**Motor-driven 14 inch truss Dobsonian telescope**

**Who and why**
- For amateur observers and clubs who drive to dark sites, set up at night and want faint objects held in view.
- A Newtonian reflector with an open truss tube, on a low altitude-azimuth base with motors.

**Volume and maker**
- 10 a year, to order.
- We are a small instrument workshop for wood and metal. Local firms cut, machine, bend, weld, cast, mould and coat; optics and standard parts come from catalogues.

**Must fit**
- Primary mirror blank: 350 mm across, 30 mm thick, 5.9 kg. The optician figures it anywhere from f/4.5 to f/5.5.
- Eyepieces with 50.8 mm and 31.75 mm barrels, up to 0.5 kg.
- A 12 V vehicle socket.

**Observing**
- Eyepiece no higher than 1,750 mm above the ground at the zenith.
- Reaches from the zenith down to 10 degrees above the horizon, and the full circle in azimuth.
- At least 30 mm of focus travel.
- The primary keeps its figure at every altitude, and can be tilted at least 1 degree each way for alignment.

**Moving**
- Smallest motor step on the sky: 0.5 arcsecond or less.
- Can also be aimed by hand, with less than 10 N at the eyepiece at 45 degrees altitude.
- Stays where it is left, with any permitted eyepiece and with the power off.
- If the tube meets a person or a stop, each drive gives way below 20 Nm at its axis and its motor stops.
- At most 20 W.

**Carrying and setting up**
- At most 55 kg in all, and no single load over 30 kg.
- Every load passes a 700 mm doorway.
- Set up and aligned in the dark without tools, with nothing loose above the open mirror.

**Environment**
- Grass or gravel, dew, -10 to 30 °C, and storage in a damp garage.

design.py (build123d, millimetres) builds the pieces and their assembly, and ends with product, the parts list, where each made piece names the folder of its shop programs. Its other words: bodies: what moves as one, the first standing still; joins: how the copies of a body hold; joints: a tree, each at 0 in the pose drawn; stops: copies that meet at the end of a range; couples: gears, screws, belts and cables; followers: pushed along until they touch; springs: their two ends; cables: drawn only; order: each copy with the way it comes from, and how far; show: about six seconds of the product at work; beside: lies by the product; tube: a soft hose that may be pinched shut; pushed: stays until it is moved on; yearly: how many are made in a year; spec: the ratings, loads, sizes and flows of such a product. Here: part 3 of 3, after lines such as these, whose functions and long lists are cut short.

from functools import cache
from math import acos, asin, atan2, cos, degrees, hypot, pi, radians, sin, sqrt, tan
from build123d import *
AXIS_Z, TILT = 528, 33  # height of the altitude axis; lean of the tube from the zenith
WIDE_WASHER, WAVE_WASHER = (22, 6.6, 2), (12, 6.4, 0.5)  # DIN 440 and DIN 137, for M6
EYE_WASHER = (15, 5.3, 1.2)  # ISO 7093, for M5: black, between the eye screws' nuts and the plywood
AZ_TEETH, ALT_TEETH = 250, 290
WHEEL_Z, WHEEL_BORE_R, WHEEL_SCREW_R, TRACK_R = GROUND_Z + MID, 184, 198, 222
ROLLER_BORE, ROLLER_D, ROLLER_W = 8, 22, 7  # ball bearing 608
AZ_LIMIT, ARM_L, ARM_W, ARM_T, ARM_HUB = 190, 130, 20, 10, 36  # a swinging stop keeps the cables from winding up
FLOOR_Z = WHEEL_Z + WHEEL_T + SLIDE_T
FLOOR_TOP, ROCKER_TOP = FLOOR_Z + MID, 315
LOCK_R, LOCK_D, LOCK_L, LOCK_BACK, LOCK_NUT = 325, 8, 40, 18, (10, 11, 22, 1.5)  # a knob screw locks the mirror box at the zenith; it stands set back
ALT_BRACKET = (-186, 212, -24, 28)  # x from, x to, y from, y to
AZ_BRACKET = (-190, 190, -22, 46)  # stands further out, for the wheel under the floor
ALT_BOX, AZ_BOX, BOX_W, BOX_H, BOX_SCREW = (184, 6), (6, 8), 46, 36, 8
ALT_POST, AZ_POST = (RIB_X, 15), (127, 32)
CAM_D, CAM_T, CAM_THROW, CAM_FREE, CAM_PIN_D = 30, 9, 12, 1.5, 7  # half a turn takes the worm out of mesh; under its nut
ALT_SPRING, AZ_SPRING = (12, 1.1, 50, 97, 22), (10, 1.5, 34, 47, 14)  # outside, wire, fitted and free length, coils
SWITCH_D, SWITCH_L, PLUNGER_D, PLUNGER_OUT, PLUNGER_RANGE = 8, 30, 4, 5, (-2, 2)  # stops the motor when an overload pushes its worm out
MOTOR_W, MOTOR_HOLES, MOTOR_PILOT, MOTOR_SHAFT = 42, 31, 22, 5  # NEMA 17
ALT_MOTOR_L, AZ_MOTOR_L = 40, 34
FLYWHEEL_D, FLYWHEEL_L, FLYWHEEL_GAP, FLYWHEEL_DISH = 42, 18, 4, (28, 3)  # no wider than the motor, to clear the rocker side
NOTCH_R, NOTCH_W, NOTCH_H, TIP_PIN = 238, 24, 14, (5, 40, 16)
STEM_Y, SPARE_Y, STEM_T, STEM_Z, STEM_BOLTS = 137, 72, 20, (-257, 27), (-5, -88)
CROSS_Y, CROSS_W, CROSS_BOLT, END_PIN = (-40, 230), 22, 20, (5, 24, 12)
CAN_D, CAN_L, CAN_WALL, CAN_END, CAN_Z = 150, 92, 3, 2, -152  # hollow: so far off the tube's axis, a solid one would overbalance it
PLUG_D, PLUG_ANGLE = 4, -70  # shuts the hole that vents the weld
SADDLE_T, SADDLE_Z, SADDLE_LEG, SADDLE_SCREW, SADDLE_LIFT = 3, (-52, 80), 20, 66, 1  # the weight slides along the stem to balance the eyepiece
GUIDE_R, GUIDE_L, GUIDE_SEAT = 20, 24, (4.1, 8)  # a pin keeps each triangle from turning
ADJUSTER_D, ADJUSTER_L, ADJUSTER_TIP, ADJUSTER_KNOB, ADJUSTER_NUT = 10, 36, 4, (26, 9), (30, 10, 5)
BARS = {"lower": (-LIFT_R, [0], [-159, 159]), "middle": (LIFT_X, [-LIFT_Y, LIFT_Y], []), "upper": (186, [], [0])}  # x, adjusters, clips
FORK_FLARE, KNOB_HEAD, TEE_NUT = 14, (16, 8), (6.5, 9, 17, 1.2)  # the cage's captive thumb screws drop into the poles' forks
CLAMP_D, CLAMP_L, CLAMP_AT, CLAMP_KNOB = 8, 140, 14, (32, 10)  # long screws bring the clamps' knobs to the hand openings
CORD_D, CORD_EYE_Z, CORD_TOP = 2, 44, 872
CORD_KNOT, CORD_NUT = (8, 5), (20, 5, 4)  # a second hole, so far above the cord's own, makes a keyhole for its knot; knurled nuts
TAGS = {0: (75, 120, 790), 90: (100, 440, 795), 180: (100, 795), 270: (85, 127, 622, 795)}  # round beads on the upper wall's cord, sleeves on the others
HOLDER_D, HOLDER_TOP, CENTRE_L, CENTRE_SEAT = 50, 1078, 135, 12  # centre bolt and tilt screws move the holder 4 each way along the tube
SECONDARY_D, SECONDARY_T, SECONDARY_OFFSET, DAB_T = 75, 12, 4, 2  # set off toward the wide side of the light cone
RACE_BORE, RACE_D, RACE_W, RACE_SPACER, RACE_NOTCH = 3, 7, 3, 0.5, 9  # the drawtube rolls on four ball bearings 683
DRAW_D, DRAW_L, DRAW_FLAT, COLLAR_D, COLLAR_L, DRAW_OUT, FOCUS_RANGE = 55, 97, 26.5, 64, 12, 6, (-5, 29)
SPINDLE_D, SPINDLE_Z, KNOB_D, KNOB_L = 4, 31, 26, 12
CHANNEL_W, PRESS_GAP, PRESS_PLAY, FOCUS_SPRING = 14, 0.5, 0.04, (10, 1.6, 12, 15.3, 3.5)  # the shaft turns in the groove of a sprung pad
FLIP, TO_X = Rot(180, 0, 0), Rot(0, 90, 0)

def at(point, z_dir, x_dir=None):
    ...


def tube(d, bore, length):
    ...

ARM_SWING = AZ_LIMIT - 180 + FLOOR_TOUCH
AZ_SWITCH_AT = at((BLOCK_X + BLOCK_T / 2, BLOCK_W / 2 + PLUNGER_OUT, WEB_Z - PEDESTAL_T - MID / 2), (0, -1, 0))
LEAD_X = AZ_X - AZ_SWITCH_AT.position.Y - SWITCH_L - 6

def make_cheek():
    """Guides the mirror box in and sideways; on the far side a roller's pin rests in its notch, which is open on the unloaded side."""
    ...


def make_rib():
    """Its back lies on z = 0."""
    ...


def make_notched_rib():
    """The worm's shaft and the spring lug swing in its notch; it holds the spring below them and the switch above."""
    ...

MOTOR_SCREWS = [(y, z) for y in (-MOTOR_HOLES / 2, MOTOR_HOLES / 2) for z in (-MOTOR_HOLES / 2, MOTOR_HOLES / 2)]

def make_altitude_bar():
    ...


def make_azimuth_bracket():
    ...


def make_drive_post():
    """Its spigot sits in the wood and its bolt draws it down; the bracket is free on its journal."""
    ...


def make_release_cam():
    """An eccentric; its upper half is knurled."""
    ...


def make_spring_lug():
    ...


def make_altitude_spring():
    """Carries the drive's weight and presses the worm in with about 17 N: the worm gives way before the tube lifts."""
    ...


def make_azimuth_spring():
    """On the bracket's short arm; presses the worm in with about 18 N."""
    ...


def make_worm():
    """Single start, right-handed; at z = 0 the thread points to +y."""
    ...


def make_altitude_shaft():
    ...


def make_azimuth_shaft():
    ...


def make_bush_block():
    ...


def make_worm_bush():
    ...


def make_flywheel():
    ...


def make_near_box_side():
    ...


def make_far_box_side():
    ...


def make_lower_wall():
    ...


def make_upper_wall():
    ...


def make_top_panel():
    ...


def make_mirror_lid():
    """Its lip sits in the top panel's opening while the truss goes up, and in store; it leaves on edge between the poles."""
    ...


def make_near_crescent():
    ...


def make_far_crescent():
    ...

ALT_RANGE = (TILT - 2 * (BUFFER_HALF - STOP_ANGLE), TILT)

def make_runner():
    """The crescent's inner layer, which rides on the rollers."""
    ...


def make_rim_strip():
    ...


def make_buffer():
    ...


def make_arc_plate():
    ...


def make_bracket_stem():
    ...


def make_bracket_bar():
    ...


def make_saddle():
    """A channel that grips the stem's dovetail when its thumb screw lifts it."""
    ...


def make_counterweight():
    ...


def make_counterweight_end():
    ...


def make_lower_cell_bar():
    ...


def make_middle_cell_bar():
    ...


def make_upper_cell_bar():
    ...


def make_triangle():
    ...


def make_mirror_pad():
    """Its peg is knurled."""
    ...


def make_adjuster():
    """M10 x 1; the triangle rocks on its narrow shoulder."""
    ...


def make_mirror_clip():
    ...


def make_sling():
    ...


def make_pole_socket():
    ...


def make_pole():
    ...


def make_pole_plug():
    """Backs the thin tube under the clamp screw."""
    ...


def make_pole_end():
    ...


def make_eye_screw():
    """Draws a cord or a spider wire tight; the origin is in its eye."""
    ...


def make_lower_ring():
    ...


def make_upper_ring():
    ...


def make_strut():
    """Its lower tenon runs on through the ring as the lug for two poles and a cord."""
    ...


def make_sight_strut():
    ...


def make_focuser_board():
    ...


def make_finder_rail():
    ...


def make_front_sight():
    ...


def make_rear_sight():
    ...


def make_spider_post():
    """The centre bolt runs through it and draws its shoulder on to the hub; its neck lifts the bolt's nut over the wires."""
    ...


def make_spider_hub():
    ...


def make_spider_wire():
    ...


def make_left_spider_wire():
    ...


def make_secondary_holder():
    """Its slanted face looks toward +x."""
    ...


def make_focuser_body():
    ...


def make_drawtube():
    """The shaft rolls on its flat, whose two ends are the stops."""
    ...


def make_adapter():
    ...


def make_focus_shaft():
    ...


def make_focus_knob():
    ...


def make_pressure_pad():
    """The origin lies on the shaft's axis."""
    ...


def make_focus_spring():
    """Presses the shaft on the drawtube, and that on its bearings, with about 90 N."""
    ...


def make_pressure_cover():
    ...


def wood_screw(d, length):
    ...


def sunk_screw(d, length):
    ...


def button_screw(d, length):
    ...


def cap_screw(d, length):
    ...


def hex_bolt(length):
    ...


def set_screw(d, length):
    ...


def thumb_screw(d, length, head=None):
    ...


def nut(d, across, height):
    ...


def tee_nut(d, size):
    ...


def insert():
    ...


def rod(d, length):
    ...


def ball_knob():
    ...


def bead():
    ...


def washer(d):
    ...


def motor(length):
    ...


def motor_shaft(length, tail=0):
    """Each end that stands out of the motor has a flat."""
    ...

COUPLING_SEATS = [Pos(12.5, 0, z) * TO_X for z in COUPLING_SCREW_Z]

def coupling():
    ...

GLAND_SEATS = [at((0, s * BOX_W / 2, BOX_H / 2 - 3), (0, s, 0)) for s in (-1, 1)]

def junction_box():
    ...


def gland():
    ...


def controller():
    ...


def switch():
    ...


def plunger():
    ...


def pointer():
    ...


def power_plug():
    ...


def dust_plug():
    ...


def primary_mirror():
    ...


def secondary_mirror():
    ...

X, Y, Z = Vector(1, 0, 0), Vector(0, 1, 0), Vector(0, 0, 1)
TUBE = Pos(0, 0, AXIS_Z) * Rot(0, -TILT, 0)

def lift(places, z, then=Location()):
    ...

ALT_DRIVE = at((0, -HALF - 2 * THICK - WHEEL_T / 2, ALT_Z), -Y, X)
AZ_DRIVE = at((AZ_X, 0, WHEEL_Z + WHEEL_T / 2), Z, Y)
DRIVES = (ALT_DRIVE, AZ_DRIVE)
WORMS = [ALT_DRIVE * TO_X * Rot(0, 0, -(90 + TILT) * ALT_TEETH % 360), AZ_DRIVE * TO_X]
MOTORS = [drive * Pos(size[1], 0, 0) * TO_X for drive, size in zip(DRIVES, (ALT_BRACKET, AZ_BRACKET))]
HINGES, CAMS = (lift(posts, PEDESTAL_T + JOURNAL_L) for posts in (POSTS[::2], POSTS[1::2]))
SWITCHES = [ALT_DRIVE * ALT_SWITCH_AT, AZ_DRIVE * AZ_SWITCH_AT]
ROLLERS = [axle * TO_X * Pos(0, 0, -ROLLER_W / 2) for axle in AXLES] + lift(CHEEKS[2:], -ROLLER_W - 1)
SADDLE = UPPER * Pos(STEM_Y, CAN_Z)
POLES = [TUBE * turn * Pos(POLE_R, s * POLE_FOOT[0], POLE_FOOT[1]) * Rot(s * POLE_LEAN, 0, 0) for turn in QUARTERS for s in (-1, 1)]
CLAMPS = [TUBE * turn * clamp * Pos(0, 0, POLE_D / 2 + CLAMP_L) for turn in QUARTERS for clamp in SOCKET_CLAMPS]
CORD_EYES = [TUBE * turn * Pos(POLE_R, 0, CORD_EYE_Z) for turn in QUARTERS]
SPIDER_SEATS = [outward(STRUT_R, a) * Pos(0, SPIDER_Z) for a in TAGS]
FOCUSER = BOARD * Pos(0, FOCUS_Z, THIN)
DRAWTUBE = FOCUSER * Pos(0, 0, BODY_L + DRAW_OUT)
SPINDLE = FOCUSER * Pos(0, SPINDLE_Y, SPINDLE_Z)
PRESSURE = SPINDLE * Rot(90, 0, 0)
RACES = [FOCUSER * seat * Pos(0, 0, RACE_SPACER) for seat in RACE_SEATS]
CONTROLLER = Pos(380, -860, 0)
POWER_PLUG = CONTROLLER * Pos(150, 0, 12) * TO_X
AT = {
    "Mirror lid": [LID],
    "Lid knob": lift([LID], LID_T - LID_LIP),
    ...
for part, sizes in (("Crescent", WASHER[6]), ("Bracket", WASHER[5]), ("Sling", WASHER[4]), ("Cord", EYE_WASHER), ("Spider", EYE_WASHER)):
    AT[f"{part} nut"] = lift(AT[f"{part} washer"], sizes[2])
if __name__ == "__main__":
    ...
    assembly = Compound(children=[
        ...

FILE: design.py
        *[place * make_cheek() for place in AT["Cheek"]],  # Cheek
        *[place * wood_screw(3.5, 20) for place in AT["Cheek screw"]],  # Cheek screw
        *[place * make_rib() for place in AT["Rib"]],  # Rib
        *[place * make_notched_rib() for place in AT["Notched rib"]],  # Notched rib
        *[place * wood_screw(4, 45) for place in AT["Rib screw"]],  # Rib screw
        *[place * tee_nut(LOCK_D, LOCK_NUT) for place in AT["Zenith nut"]],  # Zenith nut
        *[place * thumb_screw(LOCK_D, LOCK_L, CLAMP_KNOB) for place in AT["Zenith screw"]],  # Zenith screw
        *[place * make_drive_post() for place in AT["Drive post"]],  # Drive post
        *[place * make_altitude_bar() for place in AT["Altitude bar"]],  # Altitude bar
        *[place * hex_bolt(80) for place in AT["Bar bolt"]],  # Bar bolt
        *[place * washer(6) for place in AT["Bar washer"]],  # Bar washer
        *[place * nut(6, 10, 7) for place in AT["Bar nut"]],  # Bar nut

        *[place * make_azimuth_bracket() for place in AT["Azimuth bracket"]],  # Azimuth bracket
        *[place * hex_bolt(50) for place in AT["Bracket stud"]],  # Bracket stud
        *[place * tube(*WIDE_WASHER) for place in AT["Stud washer"]],  # Stud washer
        *[place * nut(6, 10, 7) for place in AT["Stud nut"]],  # Stud nut
        *[place * tube(*WIDE_WASHER) for place in AT["Hinge washer"]],  # Hinge washer
        *[place * make_release_cam() for place in AT["Release cam"]],  # Release cam
        *[place * tube(*WAVE_WASHER) for place in AT["Cam washer"]],  # Cam washer
        *[place * cap_screw(4, 5) for place in AT["Cam pin"]],  # Cam pin
        *[place * make_spring_lug() for place in AT["Spring lug"]],  # Spring lug
        *[place * button_screw(4, 12) for place in AT["Lug screw"]],  # Lug screw
        *[place * make_altitude_spring() for place in AT["Altitude spring"]],  # Altitude spring
        *[place * make_azimuth_spring() for place in AT["Azimuth spring"]],  # Azimuth spring
        *[place * switch() for place in AT["Overload switch"]],  # Overload switch
        *[place * plunger() for place in AT["Switch plunger"]],  # Switch plunger
        *[place * make_worm() for place in AT["Worm"]],  # Worm
        *[place * set_screw(4, 5) for place in AT["Worm screw"]],  # Worm screw
        *[place * make_altitude_shaft() for place in AT["Altitude shaft"]],  # Altitude shaft
        *[place * make_azimuth_shaft() for place in AT["Azimuth shaft"]],  # Azimuth shaft
        *[place * make_bush_block() for place in AT["Bush block"]],  # Bush block
        *[place * make_worm_bush() for place in AT["Worm bush"]],  # Worm bush
        *[place * button_screw(4, 12) for place in AT["Block screw"]],  # Block screw
        *[place * motor(ALT_MOTOR_L) for place in AT["Altitude motor"]],  # Altitude motor
        *[place * motor_shaft(ALT_MOTOR_L, FLYWHEEL_GAP + FLYWHEEL_L) for place in AT["Altitude motor shaft"]],  # Altitude motor shaft
        *[place * motor(AZ_MOTOR_L) for place in AT["Azimuth motor"]],  # Azimuth motor
        *[place * motor_shaft(AZ_MOTOR_L) for place in AT["Azimuth motor shaft"]],  # Azimuth motor shaft
        *[place * button_screw(3, 8) for place in AT["Motor screw"]],  # Motor screw
        *[place * coupling() for place in AT["Coupling"]],  # Coupling
        *[place * set_screw(4, 6) for place in AT["Coupling screw"]],  # Coupling screw
        *[place * make_flywheel() for place in AT["Flywheel"]],  # Flywheel
        *[place * set_screw(4, 16) for place in AT["Flywheel screw"]],  # Flywheel screw
        *[place * junction_box() for place in AT["Junction box"]],  # Junction box
        *[place * button_screw(4, 12) for place in AT["Box screw"]],  # Box screw
        *[place * gland() for place in AT["Cable gland"]],  # Cable gland
        *[place * controller() for place in AT["Controller"]],  # Controller
        *[place * power_plug() for place in AT["Power plug"]],  # Power plug
        *[place * make_near_box_side() for place in AT["Near box side"]],  # Near box side
        *[place * make_far_box_side() for place in AT["Far box side"]],  # Far box side
        *[place * make_upper_wall() for place in AT["Upper wall"]],  # Upper wall
        *[place * make_lower_wall() for place in AT["Lower wall"]],  # Lower wall
        *[place * make_top_panel() for place in AT["Top panel"]],  # Top panel
        *[place * make_runner() for place in AT["Runner"]],  # Runner
        *[place * make_near_crescent() for place in AT["Near crescent"]],  # Near crescent
        *[place * make_far_crescent() for place in AT["Far crescent"]],  # Far crescent
        *[place * sunk_screw(6, 65) for place in AT["Crescent bolt"]],  # Crescent bolt
        *[place * washer(6) for place in AT["Crescent washer"]],  # Crescent washer
        *[place * nut(6, 10, 5.2) for place in AT["Crescent nut"]],  # Crescent nut
        *[place * tube(TIP_PIN[0], 0, TIP_PIN[1]) for place in AT["Tip pin"]],  # Tip pin
        *[place * make_rim_strip() for place in AT["Rim strip"]],  # Rim strip
        *[place * make_buffer() for place in AT["Buffer"]],  # Buffer
        *[place * wood_screw(4, 30) for place in AT["Buffer screw"]],  # Buffer screw
        *[place * make_arc_plate() for place in AT["Arc plate"]],  # Arc plate
        *[place * wood_screw(4, 25) for place in AT["Plate screw"]],  # Plate screw
        *[place * make_bracket_stem() for place in AT["Bracket stem"]],  # Bracket stem
        *[place * make_bracket_bar() for place in AT["Bracket bar"]],  # Bracket bar
        *[place * tube(END_PIN[0], 0, END_PIN[1]) for place in AT["End pin"]],  # End pin
        *[place * sunk_screw(5, 40) for place in AT["Stem bolt"]],  # Stem bolt
        *[place * button_screw(5, 40) for place in AT["Bracket bolt"]],  # Bracket bolt
        *[place * button_screw(5, 20) for place in AT["Spare bolt"]],  # Spare bolt
        *[place * washer(5) for place in AT["Bracket washer"]],  # Bracket washer
        *[place * nut(5, 8, 4.7) for place in AT["Bracket nut"]],  # Bracket nut
        *[place * make_saddle() for place in AT["Saddle"]],  # Saddle
        *[place * nut(6, 10, 5.2) for place in AT["Saddle nut"]],  # Saddle nut
        *[place * thumb_screw(6, 12) for place in AT["Saddle bolt"]],  # Saddle bolt
        *[place * make_counterweight() for place in AT["Counterweight"]],  # Counterweight
        *[place * make_counterweight_end() for place in AT["Counterweight end"]],  # Counterweight end
        *[place * thumb_screw(PLUG_D, 8) for place in AT["Filler plug"]],  # Filler plug
        *[place * make_lower_cell_bar() for place in AT["Lower cell bar"]],  # Lower cell bar
        *[place * make_middle_cell_bar() for place in AT["Middle cell bar"]],  # Middle cell bar
        *[place * make_upper_cell_bar() for place in AT["Upper cell bar"]],  # Upper cell bar
        *[place * sunk_screw(5, 25) for place in AT["Cell screw"]],  # Cell screw
        *[place * make_adjuster() for place in AT["Adjuster"]],  # Adjuster
        *[place * tube(*ADJUSTER_NUT) for place in AT["Adjuster nut"]],  # Adjuster nut
        *[place * tube(4, 0, GUIDE_L) for place in AT["Guide pin"]],  # Guide pin
        *[place * make_triangle() for place in AT["Triangle"]],  # Triangle
        *[place * tube(7, 3.2, 0.6) for place in AT["Circlip"]],  # Circlip
        *[place * make_mirror_pad() for place in AT["Mirror pad"]],  # Mirror pad
        *[place * primary_mirror() for place in AT["Primary mirror"]],  # Primary mirror
        *[place * make_sling() for place in AT["Sling"]],  # Sling
        *[place * washer(4) for place in AT["Sling washer"]],  # Sling washer
        *[place * nut(4, 7, 3.2) for place in AT["Sling nut"]],  # Sling nut
        *[place * make_mirror_clip() for place in AT["Mirror clip"]],  # Mirror clip
        *[place * button_screw(6, 30) for place in AT["Clip screw"]],  # Clip screw
        *[place * make_mirror_lid() for place in AT["Mirror lid"]],  # Mirror lid
        *[place * ball_knob() for place in AT["Lid knob"]],  # Lid knob
        *[place * sunk_screw(6, 20) for place in AT["Lid screw"]],  # Lid screw
        *[place * make_pole_socket() for place in AT["Pole socket"]],  # Pole socket
        *[place * sunk_screw(5, 25) for place in AT["Socket screw"]],  # Socket screw
        *[place * thumb_screw(CLAMP_D, CLAMP_L, CLAMP_KNOB) for place in AT["Pole clamp screw"]],  # Pole clamp screw
        *[place * make_pole() for place in AT["Pole"]],  # Pole
        *[place * make_pole_plug() for place in AT["Pole plug"]],  # Pole plug
        *[place * make_pole_end() for place in AT["Pole end"]],  # Pole end
        *[place * thumb_screw(5, 20, KNOB_HEAD) for place in AT["Pole bolt"]],  # Pole bolt
        *[place * tee_nut(5, TEE_NUT) for place in AT["Pole nut"]],  # Pole nut
        *[place * make_eye_screw() for place in AT["Eye screw"]],  # Eye screw
        *[place * tube(*EYE_WASHER) for place in AT["Cord washer"]],  # Cord washer
        *[place * tube(*CORD_NUT) for place in AT["Cord nut"]],  # Cord nut
        *[place * tube(6, CORD_D, 16) for place in AT["Cord tag"]],  # Cord tag
        *[place * bead() for place in AT["Cord bead"]],  # Cord bead
        *[place * make_lower_ring() for place in AT["Lower ring"]],  # Lower ring
        *[place * make_upper_ring() for place in AT["Upper ring"]],  # Upper ring
        *[place * make_strut() for place in AT["Strut"]],  # Strut
        *[place * make_sight_strut() for place in AT["Sight strut"]],  # Sight strut
        *[place * make_focuser_board() for place in AT["Focuser board"]],  # Focuser board
        *[place * make_finder_rail() for place in AT["Finder rail"]],  # Finder rail
        *[place * make_front_sight() for place in AT["Front sight"]],  # Front sight
        *[place * make_rear_sight() for place in AT["Rear sight"]],  # Rear sight
        *[place * button_screw(4, 20) for place in AT["Sight screw"]],  # Sight screw
        *[place * pointer() for place in AT["Laser pointer"]],  # Laser pointer
        *[place * insert() for place in AT["Aim insert"]],  # Aim insert
        *[place * thumb_screw(3, 10) for place in AT["Aim screw"]],  # Aim screw
        *[place * tube(*EYE_WASHER) for place in AT["Spider washer"]],  # Spider washer
        *[place * nut(5, 8, 4.7) for place in AT["Spider nut"]],  # Spider nut
        *[place * make_spider_wire() for place in AT["Spider wire"]],  # Spider wire
        *[place * make_left_spider_wire() for place in AT["Left spider wire"]],  # Left spider wire
        *[place * make_spider_post() for place in AT["Spider post"]],  # Spider post
        *[place * make_spider_hub() for place in AT["Spider hub"]],  # Spider hub
        *[place * rod(4, CENTRE_L) for place in AT["Centre bolt"]],  # Centre bolt
        *[place * nut(4, 7, 3.2) for place in AT["Centre nut"]],  # Centre nut
        *[place * thumb_screw(4, 30) for place in AT["Tilt screw"]],  # Tilt screw
        *[place * make_secondary_holder() for place in AT["Secondary holder"]],  # Secondary holder
        *[place * tube(15, 0, DAB_T) for place in AT["Mounting pad"]],  # Mounting pad
        *[place * secondary_mirror() for place in AT["Secondary mirror"]],  # Secondary mirror
        *[place * make_focuser_body() for place in AT["Focuser body"]],  # Focuser body
        *[place * button_screw(4, 20) for place in AT["Focuser screw"]],  # Focuser screw
        *[place * tube(4.3, RACE_BORE, RACE_W) for place in AT["Focus inner ring"]],  # Focus inner ring
        *[place * tube(RACE_D, 4.4, RACE_W) for place in AT["Focus outer ring"]],  # Focus outer ring
        *[place * tube(4, RACE_BORE + 0.1, RACE_SPACER) for place in AT["Race spacer"]],  # Race spacer
        *[place * cap_screw(3, 10) for place in AT["Race screw"]],  # Race screw
        *[place * make_drawtube() for place in AT["Drawtube"]],  # Drawtube
        *[place * make_adapter() for place in AT["Adapter"]],  # Adapter
        *[place * dust_plug() for place in AT["Dust plug"]],  # Dust plug
        *[place * thumb_screw(3, 10) for place in AT["Eyepiece screw"]],  # Eyepiece screw
        *[place * thumb_screw(3, 16) for place in AT["Adapter screw"]],  # Adapter screw
        *[place * make_focus_shaft() for place in AT["Focus shaft"]],  # Focus shaft
        *[place * make_focus_knob() for place in AT["Focus knob"]],  # Focus knob
        *[place * set_screw(3, 10) for place in AT["Knob screw"]],  # Knob screw
        *[place * make_pressure_pad() for place in AT["Pressure pad"]],  # Pressure pad
        *[place * make_focus_spring() for place in AT["Focus spring"]],  # Focus spring
        *[place * make_pressure_cover() for place in AT["Pressure cover"]],  # Pressure cover
        *[place * button_screw(3, 10) for place in AT["Pressure screw"]],  # Pressure screw
    ])

PLY, ALU, SHEET, STEEL = "plywood", "aluminium 6061-T6", "aluminium 5052-H32", "mild steel S235"
STAINLESS, BRONZE, ACETAL = "stainless steel 303", "phosphor bronze", "acetal (POM)"
BLUE, BLACK, DARK, GREY, ANODISED = "#1c6fae paint", "black paint", "#34302e paint", "#8f8b82 anodised", "black anodised"
MADE = [
    (PLY, BLUE, ["Ground board", "Foot", "Floor", "Near rocker side", "Far rocker side", "Front wall", "Rear wall", "Near crescent", "Far crescent"]),
    (STAINLESS, "stainless steel", ["Pivot pin", "Floor axle", "Worm", "Altitude shaft", "Azimuth shaft", "Flywheel", "Focus shaft", "Drive post"]),
    (BRONZE, "bronze", ["Pivot bush", "Worm bush"]),
    (ACETAL, "black plastic", ["Stop arm", "Cheek", "Mirror clip"]),
    ("beech", BLUE, ["Rib", "Notched rib"]),
    (SHEET, GREY, ["Altitude bar", "Azimuth bracket"]),
    ("PTFE", "white plastic", ["Slide pad"]),
    (ALU, "aluminium", ["Bush block", "Spring lug", "Triangle", "Pole end", "Pole plug", "Spider post", "Spider hub", "Secondary holder"]),
    (PLY, BLACK, ["Near box side", "Far box side", "Upper wall", "Lower wall", "Top panel", "Runner", "Lower ring", "Upper ring", "Strut",
                  "Sight strut", "Focuser board", "Mirror lid"]),
    (SHEET, "aluminium", ["Rim strip"]),
    (SHEET, ANODISED, ["Pressure cover"]),
    (ACETAL, "white plastic", ["Buffer", "Mirror pad", "Front sight", "Rear sight", "Pressure pad"]),
    (ALU, GREY, ["Arc plate", "Release cam"]),
    ("beech", "beech", ["Bracket stem", "Bracket bar"]),
    (STEEL, DARK, ["Saddle", "Counterweight", "Counterweight end"]),
    (ALU, ANODISED, ["Azimuth wheel", "Lower cell bar", "Middle cell bar", "Upper cell bar", "Pole socket", "Pole", "Focuser body", "Drawtube",
                     "Adapter", "Focus knob"]),
    ("brass C360", "brass", ["Adjuster"]),
    ("stainless steel 304", "stainless steel", ["Sling", "Eye screw"]),
    ("stainless spring steel 301", "stainless steel", ["Spider wire", "Left spider wire", "Altitude spring", "Azimuth spring", "Focus spring"]),
    ("maple", "maple", ["Finder rail"]),
]
STANDARD = {
    "Foot screw": "WOOD 4x50", "Wheel screw": "WOOD 4x20", "Pivot washer": "ISO7089 M10", "Pivot nut": "ISO7040 M10", "Axle screw": "ISO7380 M3x14",
    "Roller inner ring": "BEARING 608", "Roller outer ring": "BEARING 608", "Roller pin": "ISO2338 8x20", "Cheek screw": "WOOD 3.5x20", "Slide screw": "WOOD 3x16",
    "Rib screw": "WOOD 4x45", "Bar bolt": "ISO4017 M6x80", "Bar washer": "ISO7089 M6", "Bar nut": "ISO7040 M6", "Bracket stud": "ISO4017 M6x50",
    "Stud nut": "ISO7040 M6", "Cam washer": "DIN137 M6", "Cam pin": "ISO4762 M4x5", "Lug screw": "ISO7380 M4x12",
    "Worm screw": "ISO4026 M4x5", "Coupling screw": "ISO4026 M4x6", "Block screw": "ISO7380 M4x12",
    "Motor screw": "ISO7380 M3x8", "Flywheel screw": "ISO4026 M4x16", "Box screw": "ISO7380 M4x12", "Crescent bolt": "ISO10642 M6x65",
    "Crescent washer": "ISO7089 M6", "Crescent nut": "ISO4032 M6", "Tip pin": "ISO2338 5x40", "Buffer screw": "WOOD 4x30", "Plate screw": "WOOD 4x25",
    "End pin": "ISO2338 5x24", "Stem bolt": "ISO10642 M5x40", "Bracket bolt": "ISO7380 M5x40", "Spare bolt": "ISO7380 M5x20", "Bracket washer": "ISO7089 M5",
    "Bracket nut": "ISO4032 M5", "Guide pin": "ISO2338 4x24", "Circlip": "DIN6799 3.2",
    "Sling washer": "ISO7089 M4", "Sling nut": "ISO4032 M4", "Clip screw": "ISO7380 M6x30", "Lid screw": "ISO10642 M6x20", "Socket screw": "ISO10642 M5x25",
    "Sight screw": "ISO7380 M4x20", "Spider nut": "ISO4032 M5",
    "Centre bolt": "ROD M4x135", "Centre nut": "ISO4032 M4",
    "Focuser screw": "ISO7380 M4x20", "Focus inner ring": "BEARING 683", "Focus outer ring": "BEARING 683", "Race screw": "ISO4762 M3x10",
    "Knob screw": "ISO4026 M3x10", "Pressure screw": "ISO7380 M3x10", "Ground peg": "ISO2338 8x24", "Floor peg": "ISO2338 8x24",
}

def male(d, length):
    return [{"male": True, "d": d, "pitch": {3: 0.5, 4: 0.7, 5: 0.8, 6: 1, 8: 1.25}[d], "from": [0, 0, 0], "to": [0, 0, -length]}]


def female(places, d, pitch, depth):
    return [{"male": False, "d": d, "pitch": pitch, "from": list(p.position), "to": list((p * Pos(0, 0, -depth)).position)} for p in places]


ALT_STEPPER = "NEMA 17 stepper motor, 1.8 deg, 1.2 A and 3 ohm a phase, for a 12 V chopper, 0.4 Nm, 40 long, double shaft"
AZ_STEPPER = "NEMA 17 stepper motor, 1.8 deg, 1.2 A and 2.4 ohm a phase, for a 12 V chopper, 0.3 Nm, 34 long"
OVERLOAD = "sealed plunger switch 8 x 30, 12 V 0.1 A, 4 stroke, closed while pressed in"

MOTOR_THREADS = female([Pos(x, y) * FLIP for x, y in MOTOR_SCREWS], 3, 0.5, 5)
UNITS = {
    "Altitude motor": {"bought": ALT_STEPPER, "finish": "aluminium", "grams": 260, "threads": MOTOR_THREADS},
    "Altitude motor shaft": {"bought": ALT_STEPPER, "finish": "stainless steel"},
    "Azimuth motor": {"bought": AZ_STEPPER, "finish": "dark grey paint", "grams": 200, "threads": MOTOR_THREADS},
    "Azimuth motor shaft": {"bought": AZ_STEPPER, "finish": "stainless steel"},
    "Coupling": {"bought": "beam coupling 25 x 30, bores 5 and 10", "finish": "aluminium", "material": ALU, "threads": female(COUPLING_SEATS, 4, 0.7, 10)},
    "Junction box": {"bought": "junction box 46 x 46 x 36 IP54 with 6-way terminal strip", "finish": "#e6e0d2 plastic", "material": "ASA", "grams": 40,
                     "threads": female(GLAND_SEATS, 12, 1.5, 10) + female([Pos(0, y) * FLIP for y in (-BOX_SCREW, BOX_SCREW)], 4, 0.7, 10)},
    "Cable gland": {"bought": "GLAND M12", "finish": "#d8d2c4 plastic"},
    "Controller": {"bought": "two-axis stepper controller 12 V, 1.2 A a phase, 1/64 microstep, with keys, switch and two stop inputs", "finish": "dark grey plastic", "grams": 350},
    "Power plug": {"bought": "12 V car plug with 3 A fuse", "finish": "black plastic", "grams": 25},
    "Overload switch": {"bought": OVERLOAD, "finish": "black plastic", "material": "PA6", "grams": 4},
    "Switch plunger": {"bought": OVERLOAD, "finish": "black plastic", "material": "PA6"},
    **{name: {"bought": "wide washer DIN 440 M6", "finish": "stainless steel", "material": STAINLESS} for name in ("Stud washer", "Hinge washer")},
    **{name: {"bought": "wide washer ISO 7093 M5", "finish": "blackened steel", "material": STAINLESS} for name in ("Cord washer", "Spider washer")},
    "Race spacer": {"bought": "bearing spacer 3 x 4 x 0.5", "finish": "stainless steel", "material": STAINLESS},
    "Laser pointer": {"bought": "green laser pointer 12 x 110, class 2, self-contained", "finish": "black paint", "material": ALU, "grams": 40},
    "Lid knob": {"bought": "ball knob DIN 319 25 M6", "finish": "black plastic", "material": "bakelite", "threads": female([FLIP], 6, 1, 12)},
    "Pole clamp screw": {"bought": "knurled knob 32 with stud M8x140", "finish": "blackened steel", "material": STAINLESS, "threads": male(CLAMP_D, CLAMP_L)},
    "Zenith screw": {"bought": "knurled knob 32 with stud M8x40", "finish": "stainless steel", "material": STAINLESS, "threads": male(LOCK_D, LOCK_L)},
    "Zenith nut": {"bought": "drive-in T-nut M8 x 11", "finish": "stainless steel", "material": STAINLESS,
                   "threads": female([Pos(0, 0, LOCK_NUT[3])], LOCK_D, 1.25, LOCK_NUT[1] + LOCK_NUT[3])},
    "Tilt screw": {"bought": "knurled thumb screw M4x30, head 16 x 3.2", "finish": "stainless steel", "material": STAINLESS, "threads": male(4, 30)},
    "Cord nut": {"bought": "knurled nut M5, 20 x 4", "finish": "stainless steel", "material": STAINLESS, "threads": female([Pos(0, 0, CORD_NUT[2])], 5, 0.8, CORD_NUT[2])},
    "Adjuster nut": {"bought": "knurled nut M10x1, 30 x 5", "finish": "brass", "material": "brass C360",
                     "threads": female([Pos(0, 0, ADJUSTER_NUT[2])], ADJUSTER_D, 1, ADJUSTER_NUT[2])},
    "Pole bolt": {"bought": "knurled thumb screw M5x20, head 16 x 8", "finish": "stainless steel", "material": STAINLESS, "threads": male(5, 20)},
    "Primary mirror": {"bought": "parabolic mirror 350 x 30, f/4.5, aluminised", "finish": "chrome", "material": "glass", "grams": 5900},
    "Secondary mirror": {"bought": "elliptical flat mirror, 75 minor axis, aluminised", "finish": "chrome", "material": "glass", "grams": 170},
    "Mounting pad": {"bought": "dab of neutral-cure silicone 15 x 2", "finish": "white plastic", "material": "silicone"},  # laid on wet
    "Dust plug": {"bought": "dust plug for a 1.25 inch eyepiece holder", "finish": "black plastic", "material": "ASA", "grams": 6},
    "Cord tag": {"bought": "cord sleeve 6 x 16", "finish": "#3f8fdc plastic", "material": "PVC"},  # shrunk on to its cord
    "Cord bead": {"bought": "cord bead 12", "finish": "black plastic", "material": "PA6"},  # knotted on
    "Saddle nut": {"bought": "ISO4032 M6", "finish": DARK, "material": STEEL},
    "Aim insert": {"bought": "INSERT M3x4", "finish": "brass"},
    "Cell screw": {"bought": "ISO10642 M5x25", "finish": "blackened steel", "material": STAINLESS},
    "Pole nut": {"bought": "drive-in T-nut M5 x 9", "finish": "blackened steel", "material": STAINLESS, "threads": female([Pos(0, 0, TEE_NUT[3])], 5, 0.8, TEE_NUT[1] + TEE_NUT[3])},
    **{name: {"bought": f"knurled thumb screw DIN 653 M{d}x{length}", "finish": "stainless steel", "material": STAINLESS, "threads": male(d, length)}
       for name, d, length in (("Filler plug", PLUG_D, 8), ("Saddle bolt", 6, 12), ("Eyepiece screw", 3, 10), ("Aim screw", 3, 10), ("Adapter screw", 3, 16))},
}
PIECES = {name: {"folder": name.lower().replace(" ", "_"), "material": material, "finish": finish} for material, finish, names in MADE for name in names}
PIECES |= {name: {"bought": standard, "finish": "stainless steel"} for name, standard in STANDARD.items()} | UNITS

U, V, W = ((TUBE * Pos(way)).position - TUBE.position for way in (X, Y, Z))


def copies(*names):
    return [f"{name}-{n + 1}" for name in names for n in range(len(AT[name]))]


def z_of(place):
    return (place * Pos(Z)).position - place.position


def put(name, *numbers, way=1, travel=90):
    """A step for each copy; it comes from a direction, or along its own z (1) or against it (-1)."""
    return [{"put": [f"{name}-{n}"], "from": way if isinstance(way, Vector) else z_of(AT[name][n - 1]) * way, "travel": travel}
            for n in numbers or range(1, len(AT[name]) + 1)]


def fit(*names):
    return [step for name in names for step in put(name)]


def from_inside(*names, travel=50):
    """In by the light opening, across the mirror box, and home along its own z."""
    steps = [(step, place) for name in names for step, place in zip(put(name), AT[name])]
    starts = [place.position + step["from"] * travel - TUBE.position for step, place in steps]
    return [{"put": step["put"], "path": [step["from"] * travel, W * start.dot(W) - start, W * 330]} for (step, _), start in zip(steps, starts)]


def group(name, steps, *path):
    return [{"group": name, "steps": steps}, {"put": ["@" + name], "path": list(path)}]


def unit(n, *names, way=1, travel=40):
    """The fixed and the moving part of a bought unit go in together."""
    return [{"put": [f"{name}-{n}" for name in names], "from": z_of(AT[names[0]][n - 1]) * way, "travel": travel}]


def roller(n):
    return unit(n, "Roller inner ring", "Roller outer ring")


def inward(place):
    """From a place on a wall of the tube, square to that wall."""
    return max((U, V, -U, -V), key=lambda way: way.dot(TUBE.position - place.position))


def drive(n, axis, bracket_name):
    along, out = z_of(MOTORS[n - 1]), z_of(DRIVES[n - 1])
    pair, four = (2 * n - 1, 2 * n), range(4 * n - 3, 4 * n + 1)
    worm = put(f"{axis} shaft") + put("Worm", n, way=-1, travel=100) + put("Worm screw", n)
    for k in pair:
        worm += group(f"bearing {k}", put("Bush block", k) + put("Worm bush", k), z_of(AT["Worm bush"][k - 1]) * -220)
    return (put(bracket_name) + put("Junction box", n) + put("Box screw", *pair)
            + [{"put": [f"{axis} motor-1", f"{axis} motor shaft-1"], "from": along, "travel": 40}] + put("Motor screw", *four, travel=20)
            + put("Coupling", n, way=-1, travel=30) + group(f"{axis} worm", worm, along * -13, out * -70) + put("Block screw", *four)
            + put("Coupling screw", *pair) + put("Cable gland", *pair) + put("Spring lug", n, way=-1) + put("Lug screw", *pair) + put("Cam pin", n))


SWING = [-degrees((CAM_THROW - CAM_FREE) / (2 * x)) for x, _ in (ALT_POST, AZ_POST)]  # each bracket, out of mesh
ROCKER_STEPS = (
    fit("Floor", "Pivot bush") + put("Floor peg", way=-1) + put("Drive post", 3, 4) + fit("Stud washer", "Bracket stud", "Azimuth spring")
    + unit(2, "Overload switch", "Switch plunger") + [step for n in (1, 2) for step in group(f"floor roller {n}", put("Floor axle", n) + roller(n), Z * -40)]
    + fit("Axle screw") + put("Far rocker side", way=-1) + put("Front wall", way=-Y, travel=520) + put("Rear wall", way=-Y, travel=520) + put("Near rocker side", way=-1)
    + fit("Roller pin") + roller(3) + roller(4) + fit("Slide pad", "Slide screw", "Cheek", "Cheek screw", "Rib", "Notched rib", "Rib screw", "Zenith nut", "Zenith screw")
    + put("Altitude spring", travel=110) + put("Drive post", 1, 2) + fit("Bar washer") + [{"put": [bolt], "path": [Y * 110, Z * 120]} for bolt in copies("Bar bolt")])
TOP_STEPS = (
    fit("Top panel") + put("Pole socket", way=-1) + fit("Socket screw")
    + [step for n in (1, 2, 3, 4) for step in group(f"cord eye {n}", put("Eye screw", n) + put("Cord nut", n, way=-1) + put("Cord washer", n, way=-1), W * 50)]
    + put("Cord washer", 5, 6, 7, 8) + put("Cord nut", 5, 6, 7, 8))
BOX_STEPS = (
    fit("Near box side") + [step for name in BARS for step in put(f"{name.title()} cell bar", way=V)] + put("Far box side", way=-1) + fit("Cell screw", "Guide pin")
    + put("Lower wall", way=-1) + put("Upper wall", way=-1)
    + group("sling", fit("Sling") + put("Sling nut", 1, 2, way=-1) + put("Sling washer", 1, 2, way=-1), U * -25, W * 320) + put("Sling washer", 3, 4) + put("Sling nut", 3, 4)
    + group("top", TOP_STEPS, W * 70)
    + put("Runner", 1) + put("Runner", 2, way=-1) + fit("Near crescent", "Far crescent", "Crescent bolt") + from_inside("Crescent washer", "Crescent nut")
    + fit("Tip pin", "Rim strip", "Buffer", "Buffer screw", "Arc plate", "Plate screw", "Bracket stem", "Bracket bar", "End pin", "Stem bolt", "Bracket bolt", "Spare bolt")
    + from_inside("Bracket washer", "Bracket nut", travel=90)
    + group("counterweight", fit("Counterweight", "Counterweight end") + put("Saddle", way=-1) + fit("Saddle nut", "Filler plug", "Saddle bolt"), W * 260)
    + [{"put": [screw], "path": [z_of(clamp) * 20, inward(clamp) * 130, W * 330]} for screw, clamp in zip(copies("Pole clamp screw"), CLAMPS)]
    + [step for n in (1, 2, 3) for step in group(f"adjuster {n}", put("Adjuster", n) + put("Adjuster nut", n, way=-1), W * -90)
       + group(f"triangle {n}", put("Triangle", n) + put("Mirror pad", 3 * n - 2, 3 * n - 1, 3 * n), W * 340)]
    + put("Circlip", way=U, travel=10) + put("Primary mirror", travel=340) + from_inside("Mirror clip", travel=70) + fit("Clip screw"))
FOCUSER_STEPS = (
    fit("Focuser body") + [step for n in (1, 2, 3, 4) for step in put("Race spacer", n) + unit(n, "Focus inner ring", "Focus outer ring") + put("Race spacer", n + 4)]
    + fit("Race screw") + put("Drawtube", travel=110) + put("Focus shaft", way=z_of(PRESSURE)) + fit("Pressure pad", "Focus spring", "Pressure cover", "Pressure screw")
    + fit("Focus knob", "Knob screw", "Adapter", "Dust plug", "Eyepiece screw", "Adapter screw"))
SECONDARY_STEPS = (
    fit("Spider hub", "Spider post", "Tilt screw")
    + group("secondary", fit("Secondary holder", "Centre bolt", "Mounting pad") + put("Secondary mirror", way=-1), W * -130) + fit("Centre nut"))
WIRES = ["Spider wire-1", "Left spider wire-1", "Spider wire-2", "Left spider wire-2"]
CAGE_STEPS = (
    fit("Lower ring") + [step for name in ("Strut", "Sight strut", "Focuser board") for step in put(name, way=W)] + put("Upper ring", way=-1) + fit("Finder rail")
    + put("Front sight", way=-V) + group("rear sight", fit("Rear sight", "Aim insert", "Aim screw"), V * -40) + fit("Sight screw") + [{"put": ["Laser pointer-1"], "path": [W * -90, V * -40]}]
    + group("focuser", FOCUSER_STEPS, z_of(FOCUSER) * 60) + fit("Focuser screw", "Pole nut", "Pole bolt")
    + [step for n in (1, 2, 3, 4)
       for step in group(f"spider eye {n}", put("Eye screw", n + 4) + put("Spider nut", n, way=-1) + put("Spider washer", n, way=-1), z_of(SPIDER_SEATS[n - 1]) * -50)]
    + put("Spider washer", 5, 6, 7, 8) + put("Spider nut", 5, 6, 7, 8) + group("spider", SECONDARY_STEPS, W * 250) + [{"put": [wire], "in_place": "threaded"} for wire in WIRES])
ORDER = (
    fit("Ground board", "Foot", "Foot screw", "Azimuth wheel", "Wheel screw") + put("Pivot washer", 1) + fit("Ground peg", "Stop arm")
    + group("rocker", ROCKER_STEPS, Z * 60)
    + fit("Pivot pin") + put("Pivot washer", 2) + fit("Pivot nut")
    + [{"group": "azimuth drive", "steps": drive(2, "Azimuth", "Azimuth bracket")},
       {"put": ["@azimuth drive"], "turn": {"at": HINGES[1].position, "axis": Z, "angle": SWING[1]}, "from": Z, "travel": 80}]
    + group("altitude drive", drive(1, "Altitude", "Altitude bar") + fit("Flywheel", "Flywheel screw"), Y * -80) + unit(1, "Overload switch", "Switch plunger", way=-1)
    + fit("Hinge washer", "Release cam", "Cam washer", "Bar nut", "Stud nut")
    + group("mirror box", BOX_STEPS, Z * 400)
    + [step for n in range(1, 9) for step in group(f"pole {n}", put("Pole", n) + put("Pole plug", n, way=-1) + put("Pole end", n), z_of(POLES[n - 1]) * 60)]
    + group("cage", CAGE_STEPS, W * 60) + [{"put": copies("Cord tag", "Cord bead"), "in_place": "threaded"}]
    + fit("Controller", "Power plug") + group("lid", fit("Mirror lid", "Lid knob", "Lid screw"), Z * 60))

ALT_WORM = ["Worm-1", "Worm screw-1", "Coupling-1", "Coupling screw-1", "Coupling screw-2"] + copies("Altitude shaft", "Altitude motor shaft", "Flywheel", "Flywheel screw")
AZ_WORM = ["Worm-2", "Worm screw-2", "Coupling-2", "Coupling screw-3", "Coupling screw-4"] + copies("Azimuth shaft", "Azimuth motor shaft")
ON_BRACKETS = ("Bush block", "Worm bush", "Block screw", "Motor screw", "Junction box", "Box screw", "Cable gland", "Spring lug", "Lug screw", "Cam pin")
ALT_ARM = copies("Altitude bar", "Altitude motor") + [copy for name in ON_BRACKETS for copy in copies(name)[:len(AT[name]) // 2]]
AZ_ARM = copies("Azimuth bracket", "Azimuth motor") + [copy for copy in copies(*ON_BRACKETS) if copy not in ALT_ARM]
AXES = {"altitude": 1, "azimuth": 2}
MOVING = {"altitude bracket": ALT_ARM, "azimuth bracket": AZ_ARM, "altitude worm": ALT_WORM, "azimuth worm": AZ_WORM, "stop arm": ["Stop arm-1"],
          **{f"{axis} cam": [f"Release cam-{n}"] for axis, n in AXES.items()}, **{f"{axis} plunger": [f"Switch plunger-{n}"] for axis, n in AXES.items()},
          "counterweight": copies("Saddle", "Saddle nut", "Counterweight", "Counterweight end", "Filler plug"), "saddle bolt": ["Saddle bolt-1"],
          "drawtube": copies("Drawtube", "Adapter", "Dust plug", "Eyepiece screw", "Adapter screw"), "focus knobs": copies("Focus shaft", "Focus knob", "Knob screw"),
          **{f"roller {n}": [f"Roller outer ring-{n}"] for n in range(1, 5)}, **{f"focus roller {n}": [f"Focus outer ring-{n}"] for n in range(1, 5)}}
NAMES = list(AT)


def fixed(names):
    return [copy for copy in copies(*names) if not any(copy in body for body in MOVING.values())]


def joined(first, second, how):
    """Copies joined in order: the first list's are shared out evenly among the second's."""
    a, b = copies(first), copies(second)
    return [[copy, b[n * len(b) // len(a)], how] for n, copy in enumerate(a)]


def hinge(name, on_body, moves, place, **more):
    return {"name": name, "type": "hinge", "on": on_body, "moves": moves, "at": place.position, "axis": z_of(place), **more}


def slide(name, on_body, moves, place, **more):
    return hinge(name, on_body, moves, place, **more) | {"type": "slide"}


def seated(name, foot, head, length):
    place = AT[name][0]
    return {"copy": f"{name}-1", "from": [foot, place.position], "to": [head, (place * Pos(0, 0, length)).position]}


def cable(d, finish, *points):
    return {"d": d, "finish": finish, "through": [[body, place.position, z_of(place)] for body, place in points]}


def coil(x, y, way, r=130):
    """Two spare turns of cable on the ground, which the rocker draws out as it turns."""
    return [("ground", Pos(x + way * r, y, 4 + a / 60) * Rot(0, 0, way * a) * at((-way * r, 0, 0), -Y)) for a in range(0, 721, 90)]


# From the terminals out through each gland
LEADS = [[(f"{axis} bracket", seat * Pos(0, 0, z)) for z in (-10, 22)] for axis, n in AXES.items() for seat in AT["Cable gland"][2 * n - 2:2 * n]]
SWITCH_TAILS = [("rocker", place) for place in lift(SWITCHES, -SWITCH_L)]
BOX_WALLS = copies("Near box side", "Far box side", "Upper wall", "Lower wall")
FOCUS_RATIO = pi * SPINDLE_D / 360
TRIM_RANGE = (STEM_Z[0] - CAN_Z - SADDLE_Z[0], STEM_Z[1] - CAN_Z - SADDLE_Z[0])
AZ_RANGE, ARM_RANGE = (-AZ_LIMIT, AZ_LIMIT), (-ARM_SWING, ARM_SWING)

product = {
    "name": "Motor-driven 14 inch truss Dobsonian telescope",
    "yearly": 10,
    "pieces": PIECES,
    "bodies": {
        "ground": fixed(NAMES[:NAMES.index("Pivot bush")] + ["Controller", "Power plug"]),
        "rocker": fixed(NAMES[NAMES.index("Pivot bush"):NAMES.index("Controller")]),
        "tube": fixed(NAMES[NAMES.index("Near box side"):]),
        **MOVING},
    # Set screws and the screws of motors, blocks and bearings also take thread locker
    "joins": [
        *[[f"Foot-{n}", other, "glue"] for n in (1, 2, 3) for other in ("Ground board-1", f"Foot-{n + 3}")], *joined("Pivot bush", "Floor", "glue"),
        *joined("Ground peg", "Ground board", "glue"), *joined("Floor peg", "Floor", "glue"),
        *[[board, side, "glue"] for board in copies("Floor", "Front wall", "Rear wall") for side in copies("Near rocker side", "Far rocker side")],
        *[[wall, "Floor-1", "glue"] for wall in copies("Front wall", "Rear wall")],
        *[[rib, "Near rocker side-1", "glue"] for rib in copies("Rib", "Notched rib")],
        *[[ring, axle, "press"] for ring, axle in zip(copies("Roller inner ring"), copies("Floor axle", "Roller pin"))],
        *joined("Roller pin", "Far rocker side", "glue"), *joined("Zenith nut", "Far rocker side", "press"), *joined("End pin", "Bracket bar", "glue"),
        *[[post, wood, "glue"] for post, wood in zip(copies("Drive post"), ("Rib-1", "Notched rib-1", "Floor-1", "Floor-1"))],
        ["Overload switch-1", "Notched rib-1", "glue"], ["Overload switch-2", "Floor-1", "glue"],
        *joined("Worm bush", "Bush block", "glue"),  # retaining compound
        *[[side, wall, "glue"] for side in BOX_WALLS[:2] for wall in BOX_WALLS[2:]], *[[wall, "Top panel-1", "glue"] for wall in BOX_WALLS],
        *[[part, crescent_copy, "glue"] for n, crescent_copy in ((1, "Near crescent-1"), (2, "Far crescent-1"))
          for part in (f"Runner-{n}", f"Rim strip-{n}", f"Tip pin-{2 * n - 1}", f"Tip pin-{2 * n}")],
        *joined("Rim strip", "Runner", "glue"),
        *joined("Counterweight end", "Counterweight", "weld"), *joined("Saddle", "Counterweight", "weld"), *joined("Saddle nut", "Saddle", "weld"),  # MIG
        *[[pin, f"{bar} cell bar-1", "glue"] for pin, bar in zip(copies("Guide pin"), ("Lower", "Middle", "Middle"))],
        *joined("Mirror pad", "Triangle", "press"), *[["Primary mirror-1", pad, "rests"] for pad in copies("Mirror pad")],
        *joined("Pole end", "Pole", "glue"), *joined("Pole plug", "Pole", "glue"),
        *[[tee, copies("Strut", "Sight strut")[n // 2], "press"] for n, tee in enumerate(copies("Pole nut"))],
        *[[board, ring, "glue"] for board in copies("Strut", "Sight strut", "Focuser board") for ring in copies("Lower ring", "Upper ring")],
        *joined("Aim insert", "Rear sight", "press"),
        *joined("Finder rail", "Focuser board", "glue"), *joined("Spider post", "Spider hub", "glue"), *joined("Centre bolt", "Secondary holder", "glue"),
        # The wires are hooked in, and their eye screws draw them to about 30 N
        *[[wire, eye, "linked"] for n, wire in enumerate(WIRES, 1) for eye in (f"Eye screw-{n + 4}", "Spider post-1", "Spider hub-1")],
        *joined("Mounting pad", "Secondary holder", "glue"), *joined("Mounting pad", "Secondary mirror", "glue")],

    "joints": [
        hinge("azimuth", "ground", "rocker", Pos(0, 0, FLOOR_Z), range=AZ_RANGE, holds_by=["Worm-2", "Azimuth wheel-1"]),
        hinge("stop arm", "ground", "stop arm", Pos(0, 0, WHEEL_Z), range=ARM_RANGE),
        hinge("altitude", "rocker", "tube", at((0, 0, AXIS_Z), Y), range=ALT_RANGE, lifts_off=True, holds_by=["Worm-1", "Arc plate-1"]),
        *[hinge(f"{axis} mesh", "rocker", f"{axis} bracket", HINGES[n - 1], range=[SWING[n - 1], 0]) for axis, n in AXES.items()],
        *[hinge(f"{axis} release", "rocker", f"{axis} cam", CAMS[n - 1], holds_by=[f"Cam washer-{n}", f"Release cam-{n}"]) for axis, n in AXES.items()],
        *[slide(f"{axis} overload", "rocker", f"{axis} plunger", SWITCHES[n - 1], range=PLUNGER_RANGE) for axis, n in AXES.items()],
        hinge("azimuth motor", "azimuth bracket", "azimuth worm", WORMS[1], range=[angle * AZ_TEETH for angle in AZ_RANGE]),
        hinge("altitude motor", "altitude bracket", "altitude worm", WORMS[0], range=[angle * ALT_TEETH for angle in ALT_RANGE]),
        *[hinge(f"roller {n + 1}", "rocker", f"roller {n + 1}", place) for n, place in enumerate(lift(ROLLERS, ROLLER_W / 2))],
        hinge("focus knob", "tube", "focus knobs", SPINDLE * TO_X, range=[way / FOCUS_RATIO for way in FOCUS_RANGE], holds_by=["Pressure pad-1", "Focus shaft-1"]),
        slide("focus", "tube", "drawtube", DRAWTUBE, range=FOCUS_RANGE, holds_by=["Focus shaft-1", "Drawtube-1"]),
        *[hinge(f"focus roller {n + 1}", "tube", f"focus roller {n + 1}", place) for n, place in enumerate(lift(RACES, RACE_W / 2))],
        hinge("trim clamp", "counterweight", "saddle bolt", AT["Saddle bolt"][0], type="screw", pitch=1, range=[0, 10 * 360], comes_out=True),
        slide("trim", "tube", "counterweight", SADDLE * at((0, 0, STEM_T), Y), range=TRIM_RANGE, comes_out=True, after={"trim clamp": 360},
              holds_by=["Saddle-1", "Bracket stem-1"])],
    "stops": [{"joint": "altitude", "at": angle, "between": [buffer, "Near rocker side-1"]} for angle, buffer in zip(ALT_RANGE, ("Buffer-1", "Buffer-2"))]
             + [{"joint": joint, "at": angle, "between": ["Stop arm-1", peg]} for joint, ends in (("azimuth", AZ_RANGE), ("stop arm", ARM_RANGE))
                for angle, peg in zip(ends, copies("Ground peg"))]
             + [{"joint": "focus", "at": way, "between": ["Drawtube-1", "Focus shaft-1"]} for way in FOCUS_RANGE]
             + [{"joint": "trim", "at": TRIM_RANGE[0], "between": ["Saddle-1", "Bracket bar-1"]}],
    "followers": [
        {"joint": "stop arm", "between": ["Stop arm-1", "Floor peg-1"], "pushed": True},
        *[{"joint": f"{axis} mesh", "between": [f"Cam pin-{n}", f"Release cam-{n}"], "toward": 1} for axis, n in AXES.items()],
        *[{"joint": f"{axis} overload", "between": [f"Switch plunger-{n}", other], "toward": 1} for (axis, n), other in zip(AXES.items(), ("Spring lug-1", "Bush block-3"))]],
    "springs": [seated("Altitude spring", "rocker", "altitude bracket", ALT_SPRING[2]), seated("Azimuth spring", "rocker", "azimuth bracket", AZ_SPRING[2]),
                seated("Focus spring", "tube", "tube", FOCUS_SPRING[2])],

    "couples": [
        {"follows": "azimuth", "drive": "azimuth motor", "ratio": 1 / AZ_TEETH, "between": ["Azimuth wheel-1", "Worm-2"]},
        {"follows": "altitude", "drive": "altitude motor", "ratio": 1 / ALT_TEETH, "between": ["Arc plate-1", "Worm-1"]},
        {"follows": "focus", "drive": "focus knob", "ratio": FOCUS_RATIO, "between": ["Drawtube-1", "Focus shaft-1"], "friction": True},
        *[{"follows": f"roller {n}", "drive": "altitude", "between": [f"Roller outer ring-{n}", "Rim strip-2"], "friction": True} for n in (3, 4)],
        *[{"follows": f"focus roller {n}", "drive": "focus", "between": [f"Focus outer ring-{n}", "Drawtube-1"], "friction": True} for n in (1, 2, 3, 4)]],
    "cables": [
        # The cords are knotted at both ends and pull the cage down on its poles
        *[cable(CORD_D, "white plastic", *[("tube", eye * Pos(0, 0, z - CORD_EYE_Z)) for z in (CORD_EYE_Z, *tags, CORD_TOP)]) for eye, tags in zip(CORD_EYES, TAGS.values())],
        # Four cores in each cable of a motor
        cable(4, "#cdbb98 rubber", *LEADS[1], ("altitude bracket", at((212, -347, 273), (1, -0.2, -1))),
              ("altitude bracket", ALT_DRIVE * at((ALT_BRACKET[1] + 30, 0, MOTOR_W / 2), -Z))),
        cable(4, "#b8503c rubber", *LEADS[3], ("azimuth bracket", at((260, 175, 120), Y)), ("azimuth bracket", AZ_DRIVE * at((AZ_BRACKET[1] + 24, 0, MOTOR_W / 2), -Z))),
        # Two cores to each switch, through the motor's gland
        cable(2, "black rubber", *LEADS[1], ("rocker", at((162, -316, 284), (-1, 1, -0.3))), SWITCH_TAILS[0]),
        cable(2, "black rubber", *LEADS[3], ("rocker", at((232, 62, 108), -X)), ("rocker", at((LEAD_X, AZ_SWITCH_AT.position.X, FLOOR_TOP), -Z)), SWITCH_TAILS[1]),
        # Six cores: these two lie loose and drag over the ground as the rocker turns
        cable(6, "#e2d6ba rubber", *LEADS[0], ("ground", at((255, -430, 4), (0.4, -1, 0))), *coil(310, -630, -1),
              ("ground", CONTROLLER * at((-25, 50, 20), -Y))),
        cable(6, "#e2d6ba rubber", *LEADS[2], ("rocker", at((285, -125, 90), (0.3, -1, -0.8))), ("ground", at((335, -300, 4), (0.3, -1, 0))),
              *coil(410, -600, 1), ("ground", CONTROLLER * at((25, 50, 20), -Y))),
        # Two cores: the supply
        cable(5, "black rubber", ("ground", CONTROLLER * at((75, 0, 20), X)), ("ground", POWER_PLUG))],
    # Clamps and mirrors are set last
    "order": ORDER,
    "beside": copies("Mirror lid", "Lid knob", "Lid screw"),
    "show": [{"move": {"altitude motor": 28 * ALT_TEETH, "azimuth motor": 25 * AZ_TEETH}, "seconds": 1.5},
             {"move": {"altitude motor": -35 * ALT_TEETH, "azimuth motor": -20 * AZ_TEETH}, "seconds": 2.5},
             {"move": {"altitude motor": 0, "azimuth motor": 0}, "seconds": 1.5}, {"move": {"focus knob": 600}, "seconds": 1}],
    "spec": {"volts": 12, "watts": 16, "mates": [["Altitude bar-1", "NEMA 17"], ["Azimuth bracket-1", "NEMA 17"]],
             "work": [{"drive": "focus knob", "by": "finger", "out": "focus", "travel": 34, "newtons": 5},
                      {"drive": "altitude motor", "by": "motor", "out": "altitude", "travel": 89, "newtons": 10000, "rated": 400},
                      {"drive": "azimuth motor", "by": "motor", "out": "azimuth", "travel": 380, "newtons": 5000, "rated": 300}]},
}
